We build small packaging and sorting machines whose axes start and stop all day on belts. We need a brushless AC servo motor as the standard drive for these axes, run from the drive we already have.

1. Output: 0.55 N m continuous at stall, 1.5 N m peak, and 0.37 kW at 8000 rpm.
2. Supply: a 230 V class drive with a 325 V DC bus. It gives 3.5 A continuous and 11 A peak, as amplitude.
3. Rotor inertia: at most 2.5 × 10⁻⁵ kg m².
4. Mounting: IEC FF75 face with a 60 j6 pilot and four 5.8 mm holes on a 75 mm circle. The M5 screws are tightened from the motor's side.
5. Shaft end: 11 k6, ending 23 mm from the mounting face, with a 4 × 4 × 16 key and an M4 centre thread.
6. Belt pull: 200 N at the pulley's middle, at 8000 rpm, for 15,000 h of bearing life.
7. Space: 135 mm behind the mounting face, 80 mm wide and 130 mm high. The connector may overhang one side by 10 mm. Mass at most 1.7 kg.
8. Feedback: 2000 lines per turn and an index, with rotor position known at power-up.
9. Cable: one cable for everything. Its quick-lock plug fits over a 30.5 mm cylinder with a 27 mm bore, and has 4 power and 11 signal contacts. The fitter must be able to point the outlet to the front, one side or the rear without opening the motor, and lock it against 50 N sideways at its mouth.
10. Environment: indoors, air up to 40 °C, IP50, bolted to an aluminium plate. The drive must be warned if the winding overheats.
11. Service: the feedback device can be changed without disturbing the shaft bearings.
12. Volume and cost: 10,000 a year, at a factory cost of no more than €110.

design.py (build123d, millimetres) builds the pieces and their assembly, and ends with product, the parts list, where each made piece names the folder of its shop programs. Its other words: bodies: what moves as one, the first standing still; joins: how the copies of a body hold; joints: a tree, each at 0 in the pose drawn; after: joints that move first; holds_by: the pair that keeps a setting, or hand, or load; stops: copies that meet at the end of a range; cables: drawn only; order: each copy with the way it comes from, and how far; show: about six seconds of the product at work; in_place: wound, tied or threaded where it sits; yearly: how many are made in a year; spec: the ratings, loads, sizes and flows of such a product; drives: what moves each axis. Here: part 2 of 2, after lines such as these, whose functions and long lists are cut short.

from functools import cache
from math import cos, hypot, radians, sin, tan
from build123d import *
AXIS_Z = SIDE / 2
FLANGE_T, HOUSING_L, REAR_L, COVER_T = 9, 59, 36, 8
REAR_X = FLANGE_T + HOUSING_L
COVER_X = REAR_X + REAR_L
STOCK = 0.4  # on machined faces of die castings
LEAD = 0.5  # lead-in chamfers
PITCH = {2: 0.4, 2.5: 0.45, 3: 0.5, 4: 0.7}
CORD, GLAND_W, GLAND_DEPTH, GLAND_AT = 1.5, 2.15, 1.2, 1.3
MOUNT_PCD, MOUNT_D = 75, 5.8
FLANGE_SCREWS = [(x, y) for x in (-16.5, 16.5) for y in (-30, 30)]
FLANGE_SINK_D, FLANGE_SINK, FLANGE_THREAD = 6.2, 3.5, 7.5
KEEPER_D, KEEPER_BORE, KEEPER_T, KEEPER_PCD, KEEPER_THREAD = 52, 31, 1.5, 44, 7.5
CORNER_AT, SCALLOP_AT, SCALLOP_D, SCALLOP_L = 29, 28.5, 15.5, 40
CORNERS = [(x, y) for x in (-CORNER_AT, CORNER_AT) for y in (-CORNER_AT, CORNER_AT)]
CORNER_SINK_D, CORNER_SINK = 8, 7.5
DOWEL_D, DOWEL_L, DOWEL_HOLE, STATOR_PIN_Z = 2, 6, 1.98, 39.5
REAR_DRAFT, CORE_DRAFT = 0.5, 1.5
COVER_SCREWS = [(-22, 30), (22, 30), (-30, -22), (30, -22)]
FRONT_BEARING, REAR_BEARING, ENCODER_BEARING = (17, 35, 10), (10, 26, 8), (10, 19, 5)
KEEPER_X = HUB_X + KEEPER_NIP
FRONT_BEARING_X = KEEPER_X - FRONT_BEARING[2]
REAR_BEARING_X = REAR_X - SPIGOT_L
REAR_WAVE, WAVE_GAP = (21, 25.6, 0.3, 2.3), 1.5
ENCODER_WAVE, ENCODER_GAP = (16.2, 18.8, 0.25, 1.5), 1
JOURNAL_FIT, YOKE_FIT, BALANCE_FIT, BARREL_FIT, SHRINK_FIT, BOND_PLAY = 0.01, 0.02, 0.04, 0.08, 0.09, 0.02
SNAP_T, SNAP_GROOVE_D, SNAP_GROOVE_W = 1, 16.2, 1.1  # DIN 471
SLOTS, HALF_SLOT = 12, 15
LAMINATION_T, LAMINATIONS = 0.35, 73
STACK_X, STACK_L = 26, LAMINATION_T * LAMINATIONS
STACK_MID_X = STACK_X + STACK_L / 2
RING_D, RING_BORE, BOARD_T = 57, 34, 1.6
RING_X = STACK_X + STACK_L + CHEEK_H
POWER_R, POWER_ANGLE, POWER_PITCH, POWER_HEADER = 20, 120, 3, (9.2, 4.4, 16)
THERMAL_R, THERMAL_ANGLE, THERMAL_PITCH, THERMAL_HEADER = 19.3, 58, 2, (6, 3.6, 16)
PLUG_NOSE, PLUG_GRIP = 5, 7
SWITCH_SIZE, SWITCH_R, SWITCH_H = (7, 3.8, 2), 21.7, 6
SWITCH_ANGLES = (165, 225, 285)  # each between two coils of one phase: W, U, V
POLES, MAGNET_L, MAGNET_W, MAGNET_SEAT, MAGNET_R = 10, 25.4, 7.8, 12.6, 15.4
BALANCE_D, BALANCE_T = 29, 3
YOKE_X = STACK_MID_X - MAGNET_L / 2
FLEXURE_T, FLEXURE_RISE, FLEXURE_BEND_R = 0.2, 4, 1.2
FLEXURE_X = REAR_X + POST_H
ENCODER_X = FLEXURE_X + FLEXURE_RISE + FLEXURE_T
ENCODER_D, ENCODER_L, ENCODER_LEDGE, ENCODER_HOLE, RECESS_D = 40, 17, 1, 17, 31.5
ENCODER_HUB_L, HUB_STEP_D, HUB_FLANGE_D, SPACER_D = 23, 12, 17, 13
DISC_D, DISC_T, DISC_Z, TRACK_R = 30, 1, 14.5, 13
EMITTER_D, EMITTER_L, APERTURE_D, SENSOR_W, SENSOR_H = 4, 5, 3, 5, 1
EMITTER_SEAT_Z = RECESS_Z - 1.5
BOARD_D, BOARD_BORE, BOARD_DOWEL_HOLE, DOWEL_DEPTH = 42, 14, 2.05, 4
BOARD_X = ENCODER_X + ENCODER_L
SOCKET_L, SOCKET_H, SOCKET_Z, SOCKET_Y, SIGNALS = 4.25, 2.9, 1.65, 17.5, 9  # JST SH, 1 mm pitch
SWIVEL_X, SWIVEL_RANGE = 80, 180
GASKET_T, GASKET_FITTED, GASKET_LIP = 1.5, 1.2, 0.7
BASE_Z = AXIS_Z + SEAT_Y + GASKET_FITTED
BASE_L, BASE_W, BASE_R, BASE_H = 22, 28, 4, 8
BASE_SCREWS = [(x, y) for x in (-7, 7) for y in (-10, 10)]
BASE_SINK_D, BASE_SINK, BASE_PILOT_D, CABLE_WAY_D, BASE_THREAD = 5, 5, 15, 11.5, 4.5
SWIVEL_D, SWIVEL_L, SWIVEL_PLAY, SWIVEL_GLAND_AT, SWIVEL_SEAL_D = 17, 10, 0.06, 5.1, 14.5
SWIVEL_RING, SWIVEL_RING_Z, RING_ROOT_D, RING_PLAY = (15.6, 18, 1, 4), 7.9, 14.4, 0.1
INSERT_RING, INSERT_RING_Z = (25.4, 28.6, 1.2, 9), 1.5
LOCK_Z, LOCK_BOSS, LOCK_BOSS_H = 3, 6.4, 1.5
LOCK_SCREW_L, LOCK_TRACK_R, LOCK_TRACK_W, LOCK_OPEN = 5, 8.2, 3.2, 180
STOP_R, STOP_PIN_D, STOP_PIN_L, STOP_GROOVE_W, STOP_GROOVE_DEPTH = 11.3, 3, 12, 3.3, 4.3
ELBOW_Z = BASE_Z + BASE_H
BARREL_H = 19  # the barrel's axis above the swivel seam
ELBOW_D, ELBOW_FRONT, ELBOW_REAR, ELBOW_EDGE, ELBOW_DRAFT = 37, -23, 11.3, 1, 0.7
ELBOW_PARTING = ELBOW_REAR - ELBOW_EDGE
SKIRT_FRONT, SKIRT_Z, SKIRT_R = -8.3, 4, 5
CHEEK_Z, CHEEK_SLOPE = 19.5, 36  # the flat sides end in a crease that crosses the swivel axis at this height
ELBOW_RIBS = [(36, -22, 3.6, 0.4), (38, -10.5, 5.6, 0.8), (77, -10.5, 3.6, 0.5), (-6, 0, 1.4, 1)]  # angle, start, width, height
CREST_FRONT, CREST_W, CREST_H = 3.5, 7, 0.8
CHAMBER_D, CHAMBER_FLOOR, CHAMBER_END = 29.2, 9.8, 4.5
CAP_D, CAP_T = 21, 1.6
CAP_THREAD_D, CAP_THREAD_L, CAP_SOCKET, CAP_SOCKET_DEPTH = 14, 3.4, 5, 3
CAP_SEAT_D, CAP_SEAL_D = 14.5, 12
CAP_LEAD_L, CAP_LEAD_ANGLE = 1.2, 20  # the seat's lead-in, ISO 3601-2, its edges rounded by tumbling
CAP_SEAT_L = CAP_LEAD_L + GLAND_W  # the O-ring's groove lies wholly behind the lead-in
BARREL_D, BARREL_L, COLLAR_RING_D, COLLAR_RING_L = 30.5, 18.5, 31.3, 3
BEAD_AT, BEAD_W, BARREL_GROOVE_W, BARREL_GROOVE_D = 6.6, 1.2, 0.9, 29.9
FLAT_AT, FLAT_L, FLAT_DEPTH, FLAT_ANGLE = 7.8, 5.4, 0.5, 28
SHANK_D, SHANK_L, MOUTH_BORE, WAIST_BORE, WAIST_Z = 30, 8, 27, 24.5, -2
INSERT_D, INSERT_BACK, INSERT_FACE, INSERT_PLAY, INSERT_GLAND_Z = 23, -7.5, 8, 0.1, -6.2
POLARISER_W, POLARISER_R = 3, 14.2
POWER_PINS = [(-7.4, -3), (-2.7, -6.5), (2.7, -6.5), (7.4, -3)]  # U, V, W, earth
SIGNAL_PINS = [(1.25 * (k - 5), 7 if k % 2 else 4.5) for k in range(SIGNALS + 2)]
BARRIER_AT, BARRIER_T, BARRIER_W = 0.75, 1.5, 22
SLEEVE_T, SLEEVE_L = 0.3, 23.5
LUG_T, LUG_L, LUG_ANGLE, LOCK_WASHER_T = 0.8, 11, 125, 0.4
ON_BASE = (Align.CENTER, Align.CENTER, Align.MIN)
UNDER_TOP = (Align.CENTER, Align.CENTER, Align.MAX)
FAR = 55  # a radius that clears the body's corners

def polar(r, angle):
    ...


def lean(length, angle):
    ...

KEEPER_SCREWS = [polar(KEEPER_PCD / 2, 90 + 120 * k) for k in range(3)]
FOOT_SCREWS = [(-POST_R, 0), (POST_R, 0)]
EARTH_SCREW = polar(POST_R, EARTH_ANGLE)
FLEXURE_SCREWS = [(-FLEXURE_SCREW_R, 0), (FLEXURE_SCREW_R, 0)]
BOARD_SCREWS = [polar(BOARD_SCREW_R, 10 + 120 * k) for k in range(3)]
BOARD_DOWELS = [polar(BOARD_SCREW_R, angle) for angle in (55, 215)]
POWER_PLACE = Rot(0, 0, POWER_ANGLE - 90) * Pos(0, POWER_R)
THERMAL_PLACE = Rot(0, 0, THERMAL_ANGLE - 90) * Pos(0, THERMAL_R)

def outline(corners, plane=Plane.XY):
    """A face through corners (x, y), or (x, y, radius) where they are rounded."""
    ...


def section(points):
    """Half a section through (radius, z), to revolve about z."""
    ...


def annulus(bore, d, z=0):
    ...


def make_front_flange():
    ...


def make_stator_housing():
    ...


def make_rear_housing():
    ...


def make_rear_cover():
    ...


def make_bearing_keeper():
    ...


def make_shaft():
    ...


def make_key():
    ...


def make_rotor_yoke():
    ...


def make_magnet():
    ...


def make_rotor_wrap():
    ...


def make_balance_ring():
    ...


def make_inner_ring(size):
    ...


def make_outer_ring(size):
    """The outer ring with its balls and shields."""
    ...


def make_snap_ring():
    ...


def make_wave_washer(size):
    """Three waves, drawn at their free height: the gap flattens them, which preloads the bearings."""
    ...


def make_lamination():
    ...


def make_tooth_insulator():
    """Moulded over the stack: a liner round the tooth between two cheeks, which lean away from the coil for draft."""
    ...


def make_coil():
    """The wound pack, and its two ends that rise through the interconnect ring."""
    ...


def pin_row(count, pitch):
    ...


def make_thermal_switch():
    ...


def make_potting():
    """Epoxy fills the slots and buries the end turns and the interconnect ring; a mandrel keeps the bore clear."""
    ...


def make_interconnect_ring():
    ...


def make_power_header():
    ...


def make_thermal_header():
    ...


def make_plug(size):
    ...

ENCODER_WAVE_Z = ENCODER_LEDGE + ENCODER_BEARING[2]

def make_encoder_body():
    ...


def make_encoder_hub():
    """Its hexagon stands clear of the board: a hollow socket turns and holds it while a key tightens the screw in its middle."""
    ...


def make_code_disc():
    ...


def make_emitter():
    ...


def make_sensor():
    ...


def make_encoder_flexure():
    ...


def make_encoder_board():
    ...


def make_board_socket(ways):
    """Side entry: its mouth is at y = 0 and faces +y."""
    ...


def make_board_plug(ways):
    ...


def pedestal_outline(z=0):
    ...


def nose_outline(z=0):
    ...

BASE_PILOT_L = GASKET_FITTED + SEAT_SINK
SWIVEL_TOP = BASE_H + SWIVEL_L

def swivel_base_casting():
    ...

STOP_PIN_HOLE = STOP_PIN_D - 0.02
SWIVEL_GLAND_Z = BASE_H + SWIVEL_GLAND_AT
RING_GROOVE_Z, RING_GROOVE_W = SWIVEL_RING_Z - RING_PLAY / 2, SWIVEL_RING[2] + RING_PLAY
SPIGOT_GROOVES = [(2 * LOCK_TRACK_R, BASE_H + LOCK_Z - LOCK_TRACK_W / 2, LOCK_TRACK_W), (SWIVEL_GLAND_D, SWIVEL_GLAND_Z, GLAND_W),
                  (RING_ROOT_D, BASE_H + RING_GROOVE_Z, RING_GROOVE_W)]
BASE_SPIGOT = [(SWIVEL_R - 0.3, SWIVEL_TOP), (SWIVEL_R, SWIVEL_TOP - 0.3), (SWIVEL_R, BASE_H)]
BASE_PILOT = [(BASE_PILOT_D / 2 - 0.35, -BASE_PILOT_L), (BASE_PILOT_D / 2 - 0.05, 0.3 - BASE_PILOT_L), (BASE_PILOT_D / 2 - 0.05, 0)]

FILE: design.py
def make_swivel_base():
    with BuildPart() as base:
        add(swivel_base_casting())
        revolve(section([(0, SWIVEL_TOP), *BASE_SPIGOT, (FAR, BASE_H), (FAR, FAR), (0, FAR)]), Axis.Z, mode=Mode.SUBTRACT)
        revolve(section([(0, -BASE_PILOT_L), *BASE_PILOT, (FAR, 0), (FAR, -FAR), (0, -FAR)]), Axis.Z, mode=Mode.SUBTRACT)
        for root, z, width in SPIGOT_GROOVES:
            extrude(annulus(root, BASE_L, z), width, mode=Mode.SUBTRACT)
        Hole(CABLE_WAY_D / 2)
        with Locations(*[(x, y, BASE_H) for x, y in BASE_SCREWS]):
            CounterBoreHole(2.9 / 2, BASE_SINK_D / 2, BASE_SINK)
        with Locations((0, -STOP_R, BASE_H)):
            Hole(STOP_PIN_HOLE / 2)
    return base.part


GASKET_CORNERS = [(x * (BASE_L / 2 + GASKET_LIP), y * (BASE_W / 2 + GASKET_LIP), BASE_R + GASKET_LIP) for x, y in ((1, 1), (-1, 1), (-1, -1), (1, -1))]


def make_base_gasket():
    with BuildPart() as gasket:
        extrude(outline(GASKET_CORNERS), GASKET_T)
        Hole(BASE_PILOT_D / 2)
        with Locations(*BASE_SCREWS):
            Hole(3 / 2)
    return gasket.part


def across_barrel(x):
    return Plane((x, 0, BARREL_H), x_dir=(0, 1, 0), z_dir=(1, 0, 0))


def elbow_radius(x):
    return ELBOW_D / 2 - lean(ELBOW_PARTING - x, ELBOW_DRAFT)


def elbow_rib(angle, start, width, height):
    """A lengthwise rib that grows toward the rear."""
    with BuildPart() as rib:
        for x, shrink in ((start, lean(ELBOW_PARTING - start, ELBOW_DRAFT)), (ELBOW_PARTING, 0)):
            with BuildSketch(across_barrel(x)):
                with PolarLocations(elbow_radius(x) + height - shrink / 2, 1, angle):
                    Rectangle(2, width + 0.4 - 2 * shrink, align=(Align.MAX, Align.CENTER))
        loft(ruled=True)
    return rib.part


NECK_BORE_L = SWIVEL_L + 0.4
NECK_CORE = (SWIVEL_D / 2 - 0.25, SWIVEL_D / 2 - 0.65, SWIVEL_L + 0.6)
LOCK_FACE = ELBOW_REAR + LOCK_BOSS_H
CAP_MOUTH_R = CAP_SEAT_D / 2 + lean(CAP_LEAD_L, CAP_LEAD_ANGLE)


@cache
def elbow_casting():
    front, r = ELBOW_FRONT - STOCK, ELBOW_D / 2
    barrel_axis = Axis((0, 0, BARREL_H), (1, 0, 0))
    along = Plane((0, 0, BARREL_H), x_dir=(1, 0, 0), z_dir=(0, 1, 0))
    with BuildPart() as skirt:
        half = [(SKIRT_FRONT, r - 0.2, SKIRT_R), (ELBOW_PARTING, r + 0.3), (ELBOW_REAR, r + 0.3 - ELBOW_EDGE)]
        extrude(outline(half + [(x, -y, *rest) for x, y, *rest in half[::-1]], Plane.XY.offset(SKIRT_Z)), ELBOW_D, dir=(0, 0, 1))
        split(bisect_by=Plane((0, 0, CHEEK_Z), z_dir=(lean(1, CHEEK_SLOPE), 0, -1)))
        split(bisect_by=Plane((0, 0, CHEEK_Z + lean(ELBOW_PARTING - 1, CHEEK_SLOPE)), z_dir=(0, 0, -1)))
    with BuildPart() as chamber:
        revolve(outline([(front, 0), (front, CHAMBER_D / 2), (CHAMBER_END, CHAMBER_D / 2 - 0.9, 1.5), (CHAMBER_END, 0)], along), barrel_axis)
        split(bisect_by=Plane((0, 0, CHAMBER_FLOOR), z_dir=(-lean(1, CORE_DRAFT), 0, 1)))
        shank_end = ELBOW_FRONT + SHANK_L - STOCK
        revolve(outline([(front, 0), (front, SHANK_D / 2 - 0.25), (shank_end, SHANK_D / 2 - 0.55), (shank_end, 0)], along), barrel_axis)
        revolve(outline([(0, 0), (0, CAP_THREAD_D / 2 - 0.5), (ELBOW_REAR, CAP_THREAD_D / 2 - 1.2), (ELBOW_REAR, 0)], along), barrel_axis)
    with BuildPart() as casting:
        revolve(outline([(front, 0), (front, elbow_radius(front), 1.3), (ELBOW_PARTING, r), (ELBOW_REAR, r - ELBOW_EDGE), (ELBOW_REAR, 0)], along), barrel_axis)
        add(skirt.part)
        for plan in (pedestal_outline(BASE_H), nose_outline(BASE_H)):
            extrude(plan, -BASE_H - STOCK, taper=1)
        for angle, *sizes in ELBOW_RIBS:
            add([elbow_rib(a, *sizes) for a in (angle, 180 - angle)])
        add(elbow_rib(90, CREST_FRONT, CREST_W, CREST_H))
        # boss of the lock screw
        with BuildSketch(Plane.YZ.offset(ELBOW_PARTING)):
            with Locations((0, LOCK_Z)):
                RectangleRounded(LOCK_BOSS + 1, LOCK_BOSS, 1)
        extrude(amount=ELBOW_EDGE + LOCK_BOSS_H, taper=3)
        add(chamber.part, mode=Mode.SUBTRACT)
        with Locations((0, 0, -STOCK)):
            Cone(*NECK_CORE, align=ON_BASE, mode=Mode.SUBTRACT)
    return casting.part


def make_elbow():
    with BuildPart() as elbow:
        add(elbow_casting())
        split(bisect_by=Plane.XY)
        split(bisect_by=across_barrel(ELBOW_FRONT))
        with Locations(Rot(180, 0, 0)):
            CounterSinkHole(SWIVEL_D / 2, SWIVEL_D / 2 + LEAD, NECK_BORE_L, counter_sink_angle=60)
        extrude(annulus(SWIVEL_RING[0], SWIVEL_RING[1], RING_GROOVE_Z), RING_GROOVE_W, mode=Mode.SUBTRACT)
        with Locations(-across_barrel(ELBOW_FRONT)):
            Hole(SHANK_D / 2, SHANK_L)
            Cone(SHANK_D / 2 - 0.3, SHANK_D / 2 + 0.3, 1, align=UNDER_TOP, mode=Mode.SUBTRACT)
        with Locations(across_barrel(ELBOW_REAR)):
            CounterBoreHole(CAP_THREAD_D / 2, CAP_SEAT_D / 2, CAP_SEAT_L, ELBOW_REAR - CHAMBER_END)
            Cone(CAP_SEAT_D / 2, CAP_MOUTH_R, CAP_LEAD_L, align=UNDER_TOP, mode=Mode.SUBTRACT)
        with Locations(Location((LOCK_FACE, 0, LOCK_Z), (0, 90, 0))):
            Hole(4 / 2, 6)
        # the ends of this groove meet the stop pin
        with BuildSketch():
            with BuildLine(mode=Mode.PRIVATE):
                track = CenterArc((0, 0), STOP_R, 90, SWIVEL_RANGE)
            SlotArc(track, STOP_GROOVE_W)
        extrude(amount=STOP_GROOVE_DEPTH, mode=Mode.SUBTRACT)
    return elbow.part


CAP_GLAND_R = CAP_SEAT_D / 2 - GLAND_DEPTH


def make_elbow_cap():
    """Closes the wiring hole behind the insert; its O-ring lies in the thread's relief."""
    r, end = CAP_THREAD_D / 2, -CAP_SEAT_L - CAP_THREAD_L
    with BuildPart() as cap:
        revolve(section([(0, CAP_T), (CAP_D / 2 - LEAD, CAP_T), (CAP_D / 2, CAP_T - LEAD), (CAP_D / 2, 0), (r, 0), (r, -CAP_LEAD_L), (CAP_GLAND_R, -CAP_LEAD_L),
                         (CAP_GLAND_R, -CAP_SEAT_L), (r, -CAP_SEAT_L), (r, end + LEAD), (r - LEAD, end), (0, end)]), Axis.Z)
        with BuildSketch(Plane.XY.offset(CAP_T)):
            RegularPolygon(CAP_SOCKET / 2, 6, major_radius=False)
        extrude(amount=-CAP_SOCKET_DEPTH, mode=Mode.SUBTRACT)
        with Locations((0, 0, CAP_T)):
            Hole(CAP_SOCKET / 2 - 0.05, CAP_SOCKET_DEPTH + 1)
    return cap.part


# The barrel's z runs from the elbow's face out to its mouth
BARREL_OUTSIDE = [(BARREL_D / 2 - 0.3, BARREL_L), (BARREL_D / 2, BARREL_L - 0.3), (BARREL_D / 2, BEAD_AT + BEAD_W),
                  (COLLAR_RING_D / 2, BEAD_AT + BEAD_W - 0.4), (COLLAR_RING_D / 2, 0)]
BARREL_SHANK = [(SHANK_D / 2 - 0.3, -SHANK_L), ((SHANK_D + BARREL_FIT) / 2, 1 - SHANK_L), ((SHANK_D + BARREL_FIT) / 2, 0)]
BARREL_BORE = [(MOUTH_BORE / 2 + LEAD, BARREL_L), (MOUTH_BORE / 2, BARREL_L - LEAD), (MOUTH_BORE / 2, WAIST_Z),
               (WAIST_BORE / 2 + 0.3, WAIST_Z), (WAIST_BORE / 2, WAIST_Z - 0.6), (WAIST_BORE / 2, -SHANK_L)]
INSERT_GROOVE_TOP = INSERT_RING_Z + INSERT_RING[2] + RING_PLAY


def make_barrel():
    groove_z = BEAD_AT - BARREL_GROOVE_W
    with BuildPart() as barrel:
        revolve(section(BARREL_OUTSIDE + BARREL_SHANK[::-1] + BARREL_BORE[::-1]), Axis.Z)
        extrude(annulus(BARREL_D, ELBOW_D, COLLAR_RING_L), groove_z - COLLAR_RING_L, mode=Mode.SUBTRACT)
        extrude(annulus(BARREL_GROOVE_D, ELBOW_D, groove_z), BARREL_GROOVE_W, mode=Mode.SUBTRACT)
        # four flats take the quick-lock claws of the cable's plug
        with Locations((0, 0, FLAT_AT)), PolarLocations(BARREL_D / 2 - FLAT_DEPTH, 4, FLAT_ANGLE):
            Box(2, 12, FLAT_L, align=(Align.MIN, Align.CENTER, Align.MIN), mode=Mode.SUBTRACT)
        extrude(annulus(*INSERT_RING[:2], INSERT_RING_Z), INSERT_GROOVE_TOP - INSERT_RING_Z, mode=Mode.SUBTRACT)
        # the keyway runs in from the mouth: it turns the plug right 3 before any live pin meets, and clocks the insert
        with Locations((0, 0, INSERT_GROOVE_TOP)):
            Box(POLARISER_R, POLARISER_W, BARREL_L, align=(Align.MIN, Align.CENTER, Align.MIN), mode=Mode.SUBTRACT)
    return barrel.part


def make_contact_insert():
    """It goes in from the mouth with its leads; its collar lies between the barrel's shoulder and a snap ring."""
    tail, collar, nose = [(d - INSERT_PLAY) / 2 for d in (WAIST_BORE, MOUTH_BORE, INSERT_D)]
    with BuildPart() as insert:
        revolve(section([(0, INSERT_BACK), (tail - LEAD, INSERT_BACK), (tail, INSERT_BACK + LEAD), (tail, WAIST_Z), (collar, WAIST_Z),
                         (collar, INSERT_RING_Z), (nose, INSERT_RING_Z), (nose, INSERT_FACE), (0, INSERT_FACE)]), Axis.Z)
        extrude(annulus(WAIST_BORE - 2 * GLAND_DEPTH, MOUTH_BORE, INSERT_GLAND_Z), GLAND_W, mode=Mode.SUBTRACT)
        with Locations((0, 0, INSERT_FACE)):
            Box(POLARISER_R - INSERT_PLAY, POLARISER_W - INSERT_PLAY, INSERT_FACE - INSERT_GROOVE_TOP - 0.4, align=(Align.MIN, Align.CENTER, Align.MAX))
        with Locations((BARRIER_AT, 0, INSERT_FACE)):
            Box(BARRIER_T, BARRIER_W, BARREL_L - INSERT_FACE - 1, align=ON_BASE)
        for pins, d in ((POWER_PINS, 2), (SIGNAL_PINS, 1)):
            with Locations(*[(up, across) for across, up in pins]):
                Cylinder(d / 2, BARREL_L - 3, align=ON_BASE)
        # the earth pin makes first, and its spring bears on the barrel
        with Locations(POWER_PINS[-1][::-1]):
            Cylinder(1, BARREL_L - 1.5, align=ON_BASE)
        with Locations((0, MOUTH_BORE / 2, 0)):
            Box(1.5, 1, 2, align=(Align.CENTER, Align.MAX, Align.CENTER))
    return insert.part


def make_lead_sleeve():
    with BuildPart() as sleeve:
        extrude(annulus(CABLE_WAY_D - 2 * SLEEVE_T, CABLE_WAY_D - 0.04), SLEEVE_L)
    return sleeve.part


def make_earth_lug():
    with BuildPart() as lug:
        with BuildSketch():
            Circle(3)
            Rectangle(LUG_L - 4, 3, align=(Align.MIN, Align.CENTER))
            Circle(3.2 / 2, mode=Mode.SUBTRACT)
        extrude(amount=LUG_T)
        with Locations((LUG_L - 2.5, 0, 1.5)):
            Cylinder(1.6, 5, rotation=(0, 90, 0))
    return lug.part


# Standard parts


def make_o_ring(bore):
    with BuildPart() as ring:
        Torus((bore + CORD) / 2, CORD / 2)
    return ring.part


HEADS = {  # across, high, edge radius, and the size of the hexagon socket or None for a cross recess
    ("ISO4762", 2.5): (4.5, 2.5, 0.25, 2),
    ("ISO4762", 3): (5.5, 3, 0.3, 2.5),
    ("ISO4762", 4): (7, 4, 0.4, 3),
    ("ISO7380", 3): (5.7, 1.65, 1.35, 2),
    ("ISO7045", 2): (4, 1.6, 0.9, None),
}


@cache
def make_screw(standard, size, length):
    across, high, edge, socket = HEADS[standard, size]
    with BuildPart() as screw:
        revolve(section([(0, -length), (0.38 * size, -length), (size / 2, 0.12 * size - length), (size / 2, 0), (across / 2, 0),
                         (across / 2, high, edge), (0, high)]), Axis.Z)
        with BuildSketch(Plane.XY.offset(high)):
            if socket:
                RegularPolygon(socket / 2, 6, major_radius=False)
            else:
                Rectangle(0.9 * size, 0.25 * size)
                Rectangle(0.25 * size, 0.9 * size)
        extrude(amount=-0.6 * high, mode=Mode.SUBTRACT)
    return screw.part


def make_washer(bore, d, thickness):
    with BuildPart() as washer:
        extrude(annulus(bore, d), thickness)
    return washer.part


def make_pin(d, length):
    with BuildPart() as pin:
        Cylinder(d / 2, length, align=ON_BASE)
        chamfer(pin.edges().filter_by(GeomType.CIRCLE), d / 10)
    return pin.part


def make_set_screw(size, length):
    with BuildPart() as screw:
        Cylinder(size / 2, length, align=UNDER_TOP)
        chamfer(screw.edges().group_by(Axis.Z)[0], 0.12 * size)
        with BuildSketch():
            RegularPolygon(size / 4, 6, major_radius=False)
        extrude(amount=-size / 2, mode=Mode.SUBTRACT)
    return screw.part


def make_bore_ring(size):
    """A plain snap ring for a bore, open toward +x."""
    bore, d, thickness, gap = size
    with BuildPart() as ring:
        extrude(annulus(bore, d), thickness)
        Box(d, gap, 2 * thickness, align=(Align.MIN, Align.CENTER, Align.CENTER), mode=Mode.SUBTRACT)
    return ring.part


# Places


def on_axis(x, angle=0):
    """The place of a piece on the motor's axis, turned about it."""
    return Plane((x, 0, AXIS_Z), x_dir=(0, 1, 0), z_dir=(1, 0, 0)).location * Rot(0, 0, angle)


def from_rear(x, spots):
    return [on_axis(x) * Pos(*spot) for spot in spots]


def from_front(x, spots):
    return [place * Rot(180, 0, 0) for place in from_rear(x, spots)]


TEETH = [360 * k / SLOTS for k in range(SLOTS)]
SEAL_AT = GLAND_AT + GLAND_W / 2
AT_BASE = Location((SWIVEL_X, 0, BASE_Z))
AT_ELBOW = Location((SWIVEL_X, 0, ELBOW_Z))
AT_BARREL = AT_ELBOW * Location((ELBOW_FRONT, 0, BARREL_H), (0, -90, 0))
AT_CAP = AT_ELBOW * across_barrel(ELBOW_REAR).location
AT_LOCK = AT_ELBOW * Location((LOCK_TRACK_R + LOCK_SCREW_L, 0, LOCK_Z), (0, 90, 0))
AT_EARTH = on_axis(FLEXURE_X) * Location(EARTH_SCREW, LUG_ANGLE)
AT_POWER = on_axis(RING_X + BOARD_T) * POWER_PLACE
AT_THERMAL = on_axis(RING_X + BOARD_T) * THERMAL_PLACE
AT_SOCKET = on_axis(BOARD_X + BOARD_T) * Pos(0, SOCKET_Y)
AT_EMITTER_SOCKET = on_axis(BOARD_X + BOARD_T, 180) * Pos(0, SOCKET_Y)
ENCODER_BEARINGS = [on_axis(ENCODER_X + ENCODER_LEDGE + k * (ENCODER_BEARING[2] + ENCODER_GAP)) for k in range(2)]

if __name__ == "__main__":
    lamination, magnet = make_lamination(), make_magnet()
    assembly = Compound(children=[
        on_axis(FLANGE_T) * make_stator_housing(),  # Stator housing-1
        on_axis(0) * make_front_flange(),  # Front flange-1
        on_axis(REAR_X) * make_rear_housing(),  # Rear housing-1
        on_axis(COVER_X) * make_rear_cover(),  # Rear cover-1
        on_axis(FLANGE_T + SEAL_AT) * make_o_ring(55),  # Flange seal-1
        on_axis(REAR_X - SEAL_AT) * make_o_ring(57),  # Housing seal-1
        on_axis(COVER_X - SEAL_AT) * make_o_ring(61),  # Cover seal-1
        *[place * make_screw("ISO4762", 3, 12) for place in from_front(FLANGE_SINK, FLANGE_SCREWS)],  # Flange screw
        *[place * make_screw("ISO4762", 4, 20) for place in from_front(FLANGE_T + SCALLOP_L + CORNER_SINK, CORNERS)],  # Housing screw
        *[place * make_screw("ISO7380", 3, 16) for place in from_rear(COVER_X + COVER_T, COVER_SCREWS)],  # Cover screw
        *[on_axis(STACK_X + k * LAMINATION_T, a) * lamination for a in TEETH for k in range(LAMINATIONS)],  # Stator lamination
        *[on_axis(STACK_MID_X, a) * make_tooth_insulator() for a in TEETH],  # Tooth insulator
        *[on_axis(STACK_MID_X, a) * make_coil() for a in TEETH],  # Stator coil
        Pos(FLANGE_T + STATOR_PIN_Z, 0, 0) * make_pin(DOWEL_D, DOWEL_L),  # Stator pin-1
        *[on_axis(STACK_X + STACK_L + SWITCH_H, a) * make_thermal_switch() for a in SWITCH_ANGLES],  # Thermal switch
        on_axis(STACK_MID_X) * make_potting(),  # Potting-1
        on_axis(RING_X) * make_interconnect_ring(),  # Interconnect ring-1
        AT_POWER * make_power_header(),  # Power header-1
        AT_POWER * make_plug(POWER_HEADER),  # Power plug-1
        AT_THERMAL * make_thermal_header(),  # Thermal header-1
        AT_THERMAL * make_plug(THERMAL_HEADER),  # Thermal plug-1
        on_axis(0) * make_shaft(),  # Shaft-1
        on_axis(0) * make_key(),  # Key-1
        on_axis(YOKE_X) * make_rotor_yoke(),  # Rotor yoke-1
        *[on_axis(YOKE_X, 360 * k / POLES) * magnet for k in range(POLES)],  # Rotor magnet
        on_axis(YOKE_X) * make_rotor_wrap(),  # Rotor wrap-1
        *[on_axis(x) * Rot(180, 0, 0) * make_balance_ring() for x in (YOKE_X, YOKE_X + MAGNET_L + BALANCE_T)],  # Balance ring
        on_axis(FRONT_BEARING_X) * make_inner_ring(FRONT_BEARING),  # Front bearing inner ring-1
        on_axis(FRONT_BEARING_X) * make_outer_ring(FRONT_BEARING),  # Front bearing outer ring-1
        on_axis(FRONT_BEARING_X - SNAP_T) * make_snap_ring(),  # Snap ring-1
        on_axis(KEEPER_X) * make_bearing_keeper(),  # Bearing keeper-1
        *[place * make_screw("ISO7380", 3, 8) for place in from_rear(KEEPER_X + KEEPER_T, KEEPER_SCREWS)],  # Keeper screw
        on_axis(REAR_BEARING_X) * make_inner_ring(REAR_BEARING),  # Rear bearing inner ring-1
        on_axis(REAR_BEARING_X) * make_outer_ring(REAR_BEARING),  # Rear bearing outer ring-1
        on_axis(REAR_BEARING_X + REAR_BEARING[2] + WAVE_GAP / 2) * make_wave_washer(REAR_WAVE),  # Wave washer-1
        on_axis(ENCODER_X) * make_encoder_body(),  # Encoder body-1
        on_axis(ENCODER_X) * make_encoder_hub(),  # Encoder hub-1
        *[place * make_inner_ring(ENCODER_BEARING) for place in ENCODER_BEARINGS],  # Encoder bearing inner ring
        *[place * make_outer_ring(ENCODER_BEARING) for place in ENCODER_BEARINGS],  # Encoder bearing outer ring
        on_axis(ENCODER_X + ENCODER_WAVE_Z) * make_washer(ENCODER_BEARING[0] + 0.05, SPACER_D, ENCODER_GAP),  # Encoder spacer-1
        on_axis(ENCODER_X + ENCODER_WAVE_Z + ENCODER_GAP / 2) * make_wave_washer(ENCODER_WAVE),  # Encoder wave washer-1
        on_axis(ENCODER_X + DISC_Z) * make_code_disc(),  # Code disc-1
        on_axis(ENCODER_X + EMITTER_SEAT_Z) * Pos(0, -TRACK_R) * make_emitter(),  # Emitter-1
        on_axis(BOARD_X) * Pos(0, -TRACK_R) * make_sensor(),  # Optical sensor-1
        on_axis(BOARD_X) * make_encoder_board(),  # Encoder board-1
        *[place * make_pin(DOWEL_D, DOWEL_L) for place in from_rear(BOARD_X - DOWEL_DEPTH, BOARD_DOWELS)],  # Board dowel
        AT_SOCKET * make_board_socket(SIGNALS),  # Signal socket-1
        AT_SOCKET * make_board_plug(SIGNALS),  # Signal plug-1
        AT_EMITTER_SOCKET * make_board_socket(2),  # Two-way socket-1
        AT_EMITTER_SOCKET * make_board_plug(2),  # Two-way plug-1
        on_axis(FLEXURE_X) * make_encoder_flexure(),  # Encoder flexure-1
        *[place * make_screw("ISO7045", 2, 6) for place in from_rear(BOARD_X + BOARD_T, BOARD_SCREWS)],  # Board screw
        *[place * make_screw("ISO7045", 2, 6) for place in from_front(ENCODER_X - FLEXURE_T, FLEXURE_SCREWS)],  # Flexure screw
        *[place * make_screw("ISO4762", 3, 5) for place in from_rear(FLEXURE_X + FLEXURE_T, FOOT_SCREWS)],  # Foot screw
        on_axis(ENCODER_X + ENCODER_HUB_L) * make_screw("ISO4762", 3, 16),  # Encoder screw-1
        AT_EARTH * make_earth_lug(),  # Earth lug-1
        AT_EARTH * Pos(0, 0, LUG_T) * make_washer(3.2, 6, LOCK_WASHER_T),  # Lock washer-1
        AT_EARTH * Pos(0, 0, LUG_T + LOCK_WASHER_T) * make_screw("ISO4762", 3, 5),  # Earth screw-1
        AT_BASE * Pos(0, 0, -(GASKET_T + GASKET_FITTED) / 2) * make_base_gasket(),  # Base gasket-1
        AT_BASE * make_swivel_base(),  # Swivel base-1
        AT_BASE * Pos(0, -STOP_R) * make_pin(STOP_PIN_D, STOP_PIN_L),  # Stop pin-1
        *[AT_BASE * Pos(x, y, BASE_H - BASE_SINK) * make_screw("ISO4762", 2.5, 8) for x, y in BASE_SCREWS],  # Base screw
        AT_BASE * Pos(0, 0, SWIVEL_GLAND_Z + GLAND_W / 2) * make_o_ring(SWIVEL_SEAL_D),  # Swivel seal-1
        AT_ELBOW * Pos(0, 0, SWIVEL_RING_Z) * Rot(0, 0, 90) * make_bore_ring(SWIVEL_RING),  # Swivel ring-1
        AT_BASE * Pos(0, 0, SWIVEL_TOP + 0.2 - SLEEVE_L) * make_lead_sleeve(),  # Lead sleeve-1
        AT_ELBOW * make_elbow(),  # Elbow-1
        AT_LOCK * make_set_screw(4, LOCK_SCREW_L),  # Lock screw-1
        AT_BARREL * make_barrel(),  # Barrel-1
        AT_BARREL * make_contact_insert(),  # Contact insert-1
        AT_BARREL * Pos(0, 0, INSERT_GLAND_Z + GLAND_W / 2) * make_o_ring(22),  # Insert seal-1
        AT_BARREL * Pos(0, 0, INSERT_RING_Z) * make_bore_ring(INSERT_RING),  # Insert ring-1
        AT_CAP * make_elbow_cap(),  # Elbow cap-1
        AT_CAP * Pos(0, 0, GLAND_W / 2 - CAP_SEAT_L) * make_o_ring(CAP_SEAL_D),  # Cap seal-1
    ])


# Wiring

FORWARD, REARWARD, UP, DOWN = [-1, 0, 0], [1, 0, 0], [0, 0, 1], [0, 0, -1]
POWER_LEAD, THERMAL_LEAD, CORE, FEEDBACK_CABLE = 1.6, 0.8, 0.6, 3.2  # diameters
LEAD_BEND, CABLE_BEND = 5, 10
# Each lead's lane in the swivel's bore, from its axis
POWER_LANES = [(-1, -4.4), (-2.6, -2.75), (-3.3, -1.05), (-2.8, 3)]
THERMAL_LANES = [(0.6, 3.6), (0.2, 4.6)]
FEEDBACK_LANE = (0.6, 1.4)
CONTACT_X = SWIVEL_X + ELBOW_FRONT - INSERT_BACK
LOOP_X, LOOP_Z, FEEDBACK_Z = 92, AXIS_Z + 26.5, AXIS_Z + 23.2


def spot(place, *point):
    return list((place * Pos(*point)).position)


def contact(pin):
    across, up = pin
    return [["connector", [CONTACT_X, across, ELBOW_Z + BARREL_H + up], REARWARD]]


def down_the_swivel(lane, up, bend, to_z):
    """From a height above the barrel's axis, round the elbow and down a lane of the swivel."""
    x, y, z = SWIVEL_X + lane[0], lane[1], ELBOW_Z + BARREL_H + up
    return [["connector", [x - bend, y, z], REARWARD], ["connector", [x, y, z - bend], DOWN], ["frame", [x, y, to_z], DOWN]]


def rearward(lane, z, bend):
    return [["frame", [SWIVEL_X + lane[0] + bend, lane[1], z], REARWARD], ["frame", [LOOP_X, lane[1], z], REARWARD]]

def looped_lead(pin, lane, end, aside):
    """A lead to one of the stator's plugs; its loop lies between the encoder and the wall."""
    y, z = end[1] + aside[0], end[2] + aside[1]
    across, up = y - lane[1], z - LOOP_Z
    turn = [LOOP_X + hypot(across, up) / 2, y - across / 2, z - up / 2 + 1.2]
    return (contact(pin) + down_the_swivel(lane, pin[1], LEAD_BEND, LOOP_Z + LEAD_BEND) + rearward(lane, LOOP_Z, LEAD_BEND)
            + [["frame", turn, [0, across, up]], ["frame", [LOOP_X, y, z], FORWARD], ["frame", end, FORWARD]])


def phase_lead(k):
    end = spot(AT_POWER, *pin_row(3, POWER_PITCH)[k], POWER_HEADER[2] + PLUG_GRIP)
    return looped_lead(POWER_PINS[2 - k], POWER_LANES[2 - k], end, (-3.6, 1.8))


def thermal_lead(k):
    end = spot(AT_THERMAL, *pin_row(2, THERMAL_PITCH)[1 - k], THERMAL_HEADER[2] + PLUG_GRIP)
    return looped_lead(SIGNAL_PINS[SIGNALS + k], THERMAL_LANES[k], end, (2.4, 3.6))


def earth_lead():
    pin, lane, end = POWER_PINS[3], POWER_LANES[3], spot(AT_EARTH, LUG_L, 0, 1.5)
    z = end[2] + 2.2
    return (contact(pin) + down_the_swivel(lane, pin[1], LEAD_BEND, z + LEAD_BEND)
            + [["frame", [SWIVEL_X + lane[0], lane[1] + LEAD_BEND, z], [0, 1, 0]], ["frame", end, [0, *polar(-1, LUG_ANGLE)]]])


def feedback_way(across=0, inward=0):
    """The way of the screened cable, or of a core that lies off its middle."""
    lane, up = (FEEDBACK_LANE[0] - inward, FEEDBACK_LANE[1] + across), (SIGNAL_PINS[0][1] + SIGNAL_PINS[1][1]) / 2
    return (down_the_swivel(lane, up - inward, CABLE_BEND - inward, FEEDBACK_Z + CABLE_BEND)
            + rearward(lane, FEEDBACK_Z - inward, CABLE_BEND + inward))


def signal_lead(k):
    x, y, z = spot(AT_SOCKET, pin_row(SIGNALS, 1)[k][0], 2, SOCKET_Z)
    bend = FEEDBACK_Z - z - 1
    return (contact(SIGNAL_PINS[k]) + feedback_way(0.7 * (k // 3 - 1), 0.7 * (k % 3 - 1))
            + [["frame", [x - bend, y, z + bend], REARWARD], ["frame", [x, y, z], DOWN]])


def emitter_lead(k):
    x, y, z = spot(AT_EMITTER_SOCKET, pin_row(2, 1)[k][0], 2, SOCKET_Z)
    under = z - 3
    return [["frame", [ENCODER_X + EMITTER_SEAT_Z - EMITTER_L, y, AXIS_Z - TRACK_R], FORWARD], ["frame", [ENCODER_X, y, AXIS_Z - TRACK_R], FORWARD],
            ["frame", [ENCODER_X - 4.75, y, (AXIS_Z - TRACK_R + under) / 2], DOWN], ["frame", [ENCODER_X, y, under], REARWARD],
            ["frame", [x - 3, y, under], REARWARD], ["frame", [x, y, z], UP]]


def copies(name, count, first=1):
    return [f"{name}-{k}" for k in range(first, first + count)]


def put(names, way, travel):
    return {"put": [names] if isinstance(names, str) else names, "from": way, "travel": travel}


def stack(k):
    return copies("Stator lamination", LAMINATIONS, k * LAMINATIONS + 1)


def segment_steps(k):
    steps = [put(name, REARWARD, 2) for name in stack(k)]
    steps += [put(f"Tooth insulator-{k + 1}", REARWARD, 45), {"put": [f"Stator coil-{k + 1}"], "in_place": "wound"}]
    return [{"group": f"segment {k + 1}", "steps": steps}, put(f"@segment {k + 1}", REARWARD, 45)]


def segment_joins(k):
    sheets, insulator, coil = stack(k), f"Tooth insulator-{k + 1}", f"Stator coil-{k + 1}"
    return [*[[a, b, "weld"] for a, b in zip(sheets, sheets[1:])], *[[insulator, sheet, "overmould"] for sheet in sheets],
            [coil, insulator, "tie"], [coil, "Interconnect ring-1", "solder"], ["Potting-1", insulator, "glue"]]


def made(folder, material, finish, **more):
    return {"folder": folder, "material": material, "finish": finish, **more}


def bought(name, material, finish, grams, **more):
    return {"bought": name, "material": material, "finish": finish, "grams": grams, **more}


BLACK = "#17171b paint"
SWITCHES = copies("Thermal switch", len(SWITCH_ANGLES))
CAP_THREAD = {"d": CAP_THREAD_D, "pitch": 1}

product = {
    "name": "AC servo motor, 75 mm frame, 0.37 kW",
    "yearly": 10000,
    "pieces": {
        "Stator housing": made("stator_housing", "aluminium 6063-T6", BLACK),
        "Front flange": made("front_flange", "aluminium A380", BLACK),
        "Rear housing": made("rear_housing", "aluminium A380", BLACK),
        "Rear cover": made("rear_cover", "aluminium A380", BLACK),
        # the strip (EN 10106) comes annealed, with weldable EC-5 insulation on both faces
        "Stator lamination": made("stator_lamination", "electrical steel M270-35A", "steel"),
        "Tooth insulator": made("tooth_insulator", "PPS-GF40", "#e8e2cf plastic"),
        "Interconnect ring": made("interconnect_ring", "FR4", "green plastic"),
        "Shaft": made("shaft", "steel C45", "steel"),
        "Rotor yoke": made("rotor_yoke", "sintered steel", "steel"),
        "Balance ring": made("balance_ring", "aluminium 6061-T6", "aluminium"),
        "Bearing keeper": made("bearing_keeper", "galvanised steel DX51D", "zinc steel"),
        "Encoder body": made("encoder_body", "aluminium 6061-T6", "aluminium"),
        "Encoder hub": made("encoder_hub", "stainless steel 303", "stainless steel"),
        "Encoder flexure": made("encoder_flexure", "stainless spring steel 301", "stainless steel", flexible=True),
        "Encoder board": made("encoder_board", "FR4", "green plastic"),
        "Base gasket": made("base_gasket", "rubber FKM", "black rubber"),
        "Swivel base": made("swivel_base", "aluminium A380", BLACK),
        "Elbow": made("elbow", "aluminium A380", BLACK, threads=[{"male": False, **CAP_THREAD, "from": [ELBOW_REAR - CAP_SEAT_L, 0, BARREL_H], "to": [CHAMBER_END, 0, BARREL_H]}]),
        "Elbow cap": made("elbow_cap", "aluminium 6061-T6", BLACK, threads=[{"male": True, **CAP_THREAD, "from": [0, 0, -CAP_SEAT_L], "to": [0, 0, -CAP_SEAT_L - CAP_THREAD_L]}]),
        "Barrel": made("barrel", "brass C360", "nickel"),
        "Stator coil": bought("enamelled copper wire 0.56, class H, 44 turns", "copper", "copper", 7.6),
        "Potting": bought("two-part epoxy potting resin, class F", "epoxy resin", "clear", 30),
        "Thermal switch": bought("sealed miniature bimetal thermal switch in a 4 kV insulating cap, 7 x 3.8 x 2, opens at 130 C, 24 V 0.5 A", "PPS-GF40", "black plastic", 0.2),
        "Rotor magnet": bought("NdFeB N42SH loaf magnet 7.8 x 2.8 x 25.4, nickel-plated", "NdFeB", "nickel", 3.5),
        "Rotor wrap": bought("aramid roving in epoxy, wound 0.25 thick", "aramid cord", "#c9a227 plastic", 0.9),
        "Key": bought("parallel key DIN 6885 A 4 x 4 x 16", "steel C45", "steel", 2),
        "Snap ring": bought("circlip DIN 471 17 x 1", "spring steel", "blackened steel", 0.8, flexible=True),
        "Swivel ring": bought("plain snap ring for a 17 mm bore, 1.2 x 1", "stainless spring steel 301", "stainless steel", 0.5, flexible=True),
        "Insert ring": bought("plain snap ring for a 27 mm bore, 1.6 x 1.2", "stainless spring steel 301", "stainless steel", 1.1, flexible=True),
        "Wave washer": bought("wave spring washer for a 26 mm bearing seat, 0.3 thick, 30 N", "spring steel", "blackened steel", 0.3, flexible=True),
        "Encoder wave washer": bought("wave spring washer for a 19 mm bearing seat, 0.25 thick, 15 N", "spring steel", "blackened steel", 0.15, flexible=True),
        "Encoder spacer": bought("ground bearing spacer ring 10 x 13 x 1", "stainless steel 304", "stainless steel", 0.4),
        "Code disc": bought("glass code disc 30 x 12 x 1, 2000 lines with index and 10-pole commutation tracks", "glass", "clear", 1.5),
        "Emitter": bought("collimated infrared LED 850 nm, 1.5 V 20 mA, 4 mm can", "steel", "nickel", 0.3),
        "Optical sensor": bought("six-channel phased-array encoder sensor, 5 V 10 mA, QFN 5 x 5", "epoxy resin", "black plastic", 0.1),
        "Contact insert": bought("hybrid contact insert 27 mm, 4 power pins 630 V 20 A with earth spring to the shell, 11 signal pins behind a 6 kV barrier", "PA6-GF30 V0", "black plastic", 15),
        "Power header": bought("keyed 3-way raised board header, 3 mm pitch, 600 V 10 A, 155 C", "PPS-GF40", "white plastic", 1.4),
        "Power plug": bought("keyed 3-way crimp plug, 3 mm pitch, 600 V 10 A, 155 C", "PPS-GF40", "white plastic", 0.9),
        "Thermal header": bought("keyed 2-way raised board header, 2 mm pitch, 100 V 2 A, 155 C", "PPS-GF40", "white plastic", 0.6),
        "Thermal plug": bought("keyed 2-way crimp plug, 2 mm pitch, 100 V 2 A, 155 C", "PPS-GF40", "white plastic", 0.3),
        "Signal socket": bought("keyed 9-way board socket, SH pattern, 1 mm pitch, 50 V 1 A, 125 C", "PA6-GF30 V0", "#e8e2cf plastic", 0.2),
        "Signal plug": bought("keyed 9-way crimp plug, SH pattern, 1 mm pitch, 50 V 1 A, 125 C", "PA6-GF30 V0", "white plastic", 0.2),
        "Two-way socket": bought("keyed 2-way board socket, SH pattern, 1 mm pitch, 50 V 1 A, 125 C", "PA6-GF30 V0", "#e8e2cf plastic", 0.1),
        "Two-way plug": bought("keyed 2-way crimp plug, SH pattern, 1 mm pitch, 50 V 1 A, 125 C", "PA6-GF30 V0", "white plastic", 0.1),
        "Lead sleeve": bought("silicone-glass insulating sleeve 11 mm, 2.5 kV", "silicone", "#b5532a rubber", 0.4),
        "Earth lug": bought("crimp ring terminal M3 for the earth lead, tinned copper", "copper", "tin", 0.6),
        "Lock washer": bought("serrated lock washer DIN 6798 A 3.2", "spring steel", "zinc steel", 0.06),
        "Stop pin": bought("hardened dowel pin ISO 8734 3 x 12", "bearing steel 100Cr6", "steel", 0.7),
        # the 6003 and the 6000 sit on m5 journals and are ordered with C3 clearance (ISO 5753), the bonded 6800s with normal clearance
        "Front bearing inner ring": {"bought": "BEARING 6003", "grams": 12},
        "Front bearing outer ring": {"bought": "BEARING 6003", "grams": 27},
        "Rear bearing inner ring": {"bought": "BEARING 6000", "grams": 5},
        "Rear bearing outer ring": {"bought": "BEARING 6000", "grams": 14},
        "Encoder bearing inner ring": {"bought": "BEARING 6800", "grams": 1.7},
        "Encoder bearing outer ring": {"bought": "BEARING 6800", "grams": 3.6},
        "Flange seal": {"bought": "ORING 55x1.5", "material": "rubber FKM"},
        "Housing seal": {"bought": "ORING 57x1.5", "material": "rubber FKM"},
        "Cover seal": {"bought": "ORING 61x1.5", "material": "rubber FKM"},
        "Swivel seal": {"bought": "ORING 14.5x1.5", "material": "rubber FKM"},  # greased, as is the spigot
        "Insert seal": {"bought": "ORING 22x1.5", "material": "rubber FKM"},
        "Cap seal": {"bought": "ORING 12x1.5", "material": "rubber FKM"},
        # every screw but the earth screw and the lock screw is precoated with medium threadlocker
        "Flange screw": {"bought": "ISO4762 M3x12", "finish": "blackened steel"},
        "Housing screw": {"bought": "ISO4762 M4x20", "finish": "blackened steel"},
        "Cover screw": {"bought": "ISO7380 M3x16", "finish": "blackened steel"},
        "Keeper screw": {"bought": "ISO7380 M3x8"},
        "Board screw": {"bought": "ISO7045 M2x6"},
        "Flexure screw": {"bought": "ISO7045 M2x6"},
        "Foot screw": {"bought": "ISO4762 M3x5"},
        "Earth screw": {"bought": "ISO4762 M3x5"},
        "Base screw": {"bought": "ISO4762 M2.5x8", "finish": "blackened steel"},
        "Encoder screw": {"bought": "ISO4762 M3x16"},
        "Lock screw": {"bought": "ISO4026 M4x5", "finish": "blackened steel"},
        "Stator pin": {"bought": "ISO2338 2x6"},
        "Board dowel": {"bought": "ISO2338 2x6"},
    },
    "bodies": {
        "frame": ["Stator housing-1"],
        "rotor": ["Shaft-1", "Key-1", "Rotor yoke-1", *copies("Rotor magnet", POLES), "Rotor wrap-1", *copies("Balance ring", 2), "Snap ring-1",
                  "Front bearing inner ring-1", "Rear bearing inner ring-1", *copies("Encoder bearing inner ring", 2),
                  "Encoder hub-1", "Encoder spacer-1", "Code disc-1", "Encoder screw-1"],
        "connector": ["Elbow-1", "Swivel ring-1", "Barrel-1", "Contact insert-1", "Insert seal-1", "Insert ring-1", "Elbow cap-1", "Cap seal-1"],
        "lock screw": ["Lock screw-1"],
    },
    "joins": [
        *[join for k in range(SLOTS) for join in segment_joins(k)],
        ["Potting-1", "Stator housing-1", "glue"],
        *[[name, "Interconnect ring-1", "solder"] for name in (*SWITCHES, "Power header-1", "Thermal header-1")],
        ["Stator pin-1", "Stator housing-1", "press"],
        ["Power plug-1", "Power header-1", "press"],
        ["Thermal plug-1", "Thermal header-1", "press"],
        ["Signal plug-1", "Signal socket-1", "press"],
        ["Two-way plug-1", "Two-way socket-1", "press"],
        *[[name, "Shaft-1", "press"] for name in ("Rotor yoke-1", *copies("Balance ring", 2), "Front bearing inner ring-1", "Rear bearing inner ring-1", "Key-1")],
        *[[name, "Rotor yoke-1", "glue"] for name in copies("Rotor magnet", POLES)],
        *[["Rotor wrap-1", name, "glue"] for name in copies("Rotor magnet", POLES)],
        *[[name, "Encoder hub-1", "glue"] for name in copies("Encoder bearing inner ring", 2)],
        ["Encoder bearing outer ring-1", "Encoder body-1", "glue"],  # with retaining compound for 150 C
        *[[name, "Encoder body-1", "press"] for name in copies("Board dowel", 2)],
        ["Barrel-1", "Elbow-1", "press"],
        ["Swivel ring-1", "Elbow-1", "snap"],
        ["Stop pin-1", "Swivel base-1", "press"],
        ["Lead sleeve-1", "Swivel base-1", "glue"],  # with silicone adhesive
        ["Code disc-1", "Encoder hub-1", "glue"],
        ["Emitter-1", "Encoder body-1", "glue"],
        *[[name, "Encoder board-1", "solder"] for name in ("Optical sensor-1", "Signal socket-1", "Two-way socket-1")],
    ],
    "joints": [
        {"name": "shaft", "type": "hinge", "on": "frame", "moves": "rotor", "at": [0, 0, AXIS_Z], "axis": [1, 0, 0]},
        {"name": "swivel", "type": "hinge", "on": "frame", "moves": "connector", "at": [SWIVEL_X, 0, ELBOW_Z], "axis": [0, 0, 1],
         "range": [0, SWIVEL_RANGE], "after": {"lock": LOCK_OPEN}, "holds_by": ["Lock screw-1", "Swivel base-1"]},
        {"name": "lock", "type": "screw", "on": "connector", "moves": "lock screw", "at": spot(AT_LOCK, 0, 0, 0), "axis": REARWARD,
         "pitch": PITCH[4], "range": [0, LOCK_OPEN]},
    ],
    "stops": [{"joint": "swivel", "at": angle, "between": ["Elbow-1", "Stop pin-1"]} for angle in (0, SWIVEL_RANGE)],
    "drives": [{"joint": "shaft", "by": ["Stator coil-1", "Rotor magnet-1"], "rated": 0.55, "peak": 1.5, "speed": 8000 * 6, "brake": False}],
    # Rails, all from the external drive through the contact insert; stop and safe torque off are in the drive.
    #   U, V, W    230 V class from a 325 V bus, 3.1 A at stall and 10 A peak: three 0.75 mm2 leads to the power plug,
    #              then by the interconnect ring through four coils a phase to the star point; U is brown, V black and W blue,
    #              and in that sequence they turn the shaft clockwise, seen from its end (IEC 60034-8)
    #   earth      one 0.75 mm2 lead to the lug, on a bare post of the rear housing
    #   thermal    24 V 10 mA input of the drive: two leads to the thermal plug, then by the ring through the three switches in series;
    #              the drive's own I2t limit cuts a peak that heats the wire faster than a switch can follow
    #   5 V        200 mA for sensor, emitter, selector and line driver: one pair of the screened cable, and two leads on to the emitter
    #   feedback   three RS-422 pairs of the screened cable, each ended in 120 ohm at the drive: they carry the commutation signals
    #              for 0.2 s after power-up, then A, B and index; the screen's drain wire has a contact of its own
    # Leads and cable are ETFE for 600 V. Insert, leads, plugs and lug are one harness, tested before it is fitted: the plugs,
    # 10.4 across their corners at most, pass the sleeve's 10.9 bore one after another, guided through the cap's hole.
    # The loops take up the swivel's twist and let the plugs come out of the housing's mouth.
    "cables": [
        *[{"d": POWER_LEAD, "finish": f"{colour} plastic", "through": phase_lead(k)} for k, colour in enumerate(("blue", "black", "brown"))],
        {"d": POWER_LEAD, "finish": "green plastic", "through": earth_lead()},
        *[{"d": THERMAL_LEAD, "finish": "white plastic", "through": thermal_lead(k)} for k in range(2)],
        # the feedback cable's screen and jacket, and its nine cores, which fan out from both its ends to their contacts
        {"d": FEEDBACK_CABLE, "finish": "grey plastic", "through": feedback_way()},
        *[{"d": CORE, "finish": f"{colour} plastic", "through": signal_lead(k)}
          for k, colour in enumerate(("grey", "yellow", "yellow", "orange", "orange", "blue", "blue", "black", "red"))],
        *[{"d": CORE, "finish": f"{colour} plastic", "through": emitter_lead(k)} for k, colour in enumerate(("red", "black"))],  # anode, cathode
    ],
    "order": [
        {"put": ["Stator housing-1"]},
        put("Stator pin-1", DOWN, 10),
        {"group": "stator", "steps": [
            *[step for k in range(SLOTS) for step in segment_steps(k)],
            {"group": "ring", "steps": [{"put": ["Interconnect ring-1"]}, put(["Power header-1", "Thermal header-1"], REARWARD, 10), put(SWITCHES, FORWARD, 10)]},
            put("@ring", REARWARD, 15),
        ]},
        put("@stator", REARWARD, 60),  # over the pin and onto the shoulder of the heated housing, which shrinks onto the segments
        {"put": ["Potting-1"], "in_place": "poured"},
        {"group": "rear housing", "steps": [{"put": ["Rear housing-1"]}, put("Housing seal-1", FORWARD, 10), put("Wave washer-1", FORWARD, 15)]},
        put("@rear housing", REARWARD, 25),
        put(copies("Housing screw", 4), FORWARD, 70),
        {"group": "rotor", "steps": [
            {"put": ["Shaft-1"]},
            put("Balance ring-1", REARWARD, 90),
            put("Rotor yoke-1", REARWARD, 90),
            *[put(f"Rotor magnet-{k + 1}", [0, *polar(1, 360 * k / POLES)], 10) for k in range(POLES)],
            put("Balance ring-2", REARWARD, 60),
            {"put": ["Rotor wrap-1"], "in_place": "wound"},
            put("Bearing keeper-1", FORWARD, 45),
            put(["Front bearing inner ring-1", "Front bearing outer ring-1"], FORWARD, 45),
            put("Snap ring-1", FORWARD, 30),
            put(["Rear bearing inner ring-1", "Rear bearing outer ring-1"], REARWARD, 50),
            {"group": "flange", "steps": [{"put": ["Front flange-1"]}, put("Flange seal-1", REARWARD, 10)]},
            put("@flange", FORWARD, 45),
            put(copies("Keeper screw", 3), REARWARD, 20),
        ]},
        put("@rotor", FORWARD, 105),  # on a guide, since the magnets pull sideways
        put(copies("Flange screw", 4), FORWARD, 20),
        put("Base gasket-1", UP, 10),
        {"group": "base", "steps": [{"put": ["Swivel base-1"]}, put("Stop pin-1", UP, 20)]},
        put("@base", UP, 10),
        put(copies("Base screw", 4), UP, 25),
        put("Swivel seal-1", UP, 10),
        put("Swivel ring-1", UP, 10),
        put("Lead sleeve-1", UP, 30),
        {"group": "connector", "steps": [{"put": ["Elbow-1"]}, put("Barrel-1", FORWARD, 15)]},  # keyway on top
        put("@connector", UP, 15),  # the swivel ring is squeezed into the spigot, and springs out into the elbow for good
        put("Lock screw-1", REARWARD, 10),
        {"group": "harness", "steps": [{"put": ["Contact insert-1"]}, put("Insert seal-1", REARWARD, 10)]},
        put("@harness", FORWARD, 30),
        put("Insert ring-1", FORWARD, 20),
        {"group": "cap", "steps": [{"put": ["Elbow cap-1"]}, put("Cap seal-1", FORWARD, 10)]},
        put("@cap", REARWARD, 10),
        put(["Power plug-1", "Thermal plug-1"], REARWARD, 45),
        put("Earth lug-1", REARWARD, 30),
        put("Lock washer-1", REARWARD, 30),
        put("Earth screw-1", REARWARD, 35),
        {"group": "encoder", "steps": [
            {"put": ["Encoder body-1"]},
            put("Emitter-1", FORWARD, 15),
            put(copies("Board dowel", 2), REARWARD, 10),
            put(["Encoder bearing inner ring-1", "Encoder bearing outer ring-1"], REARWARD, 20),  # the compound goes into its seat first, and the sliding seat stays dry
            put("Encoder wave washer-1", REARWARD, 15),
            {"group": "hub", "steps": [
                {"put": ["Encoder hub-1"]},
                put(["Encoder bearing inner ring-2", "Encoder bearing outer ring-2"], FORWARD, 15),
                put("Encoder spacer-1", FORWARD, 15),
            ]},
            put("@hub", REARWARD, 20),  # held down, with the inner rings closed on the spacer, until the glue has set
            put("Code disc-1", REARWARD, 12),  # centred on its track within 0.005 as the hub turns, then its glue is cured by light
            {"group": "board", "steps": [{"put": ["Encoder board-1"]}, put("Optical sensor-1", FORWARD, 5),
                                         put(["Signal socket-1", "Two-way socket-1"], REARWARD, 5)]},
            put("@board", REARWARD, 10),
            put(copies("Board screw", 3), REARWARD, 10),
            put("Two-way plug-1", DOWN, 10),
            put("Encoder flexure-1", FORWARD, 10),
            put(copies("Flexure screw", 2), FORWARD, 10),
        ]},
        put("@encoder", REARWARD, 35),
        put(copies("Foot screw", 2), REARWARD, 35),
        put("Signal plug-1", UP, 4),
        # Phasing: direct current from U to V pulls the rotor onto a pole, where a fixture holds it by its keyway.
        # The hub is turned by its hexagon to the rising edge of the U track, and held there while its screw is tightened
        put("Encoder screw-1", REARWARD, 20),
        {"group": "cover", "steps": [{"put": ["Rear cover-1"]}, put("Cover seal-1", FORWARD, 10)]},
        put("@cover", REARWARD, 15),
        put(copies("Cover screw", 4), REARWARD, 20),
        put("Key-1", UP, 10),
    ],
    "show": [
        {"move": {"lock": LOCK_OPEN}, "seconds": 0.3},
        {"move": {"swivel": SWIVEL_RANGE}, "seconds": 1.2},
        {"move": {"lock": 0}, "seconds": 0.3},
        {"move": {"shaft": 90}, "seconds": 0.5},
        {"move": {"shaft": -180}, "seconds": 0.8},
        {"move": {"shaft": 1080}, "seconds": 2.9},
    ],
    "spec": {
        "grams": 1400, "volts": 230, "watts": 370, "ip": 50,
        "mates": [["Front flange-1", f"PCD {MOUNT_PCD}"], ["Shaft-1", "M4"]],
        "loads": [{"joint": "shaft", "newton_metres": 1.5}],
    },
}
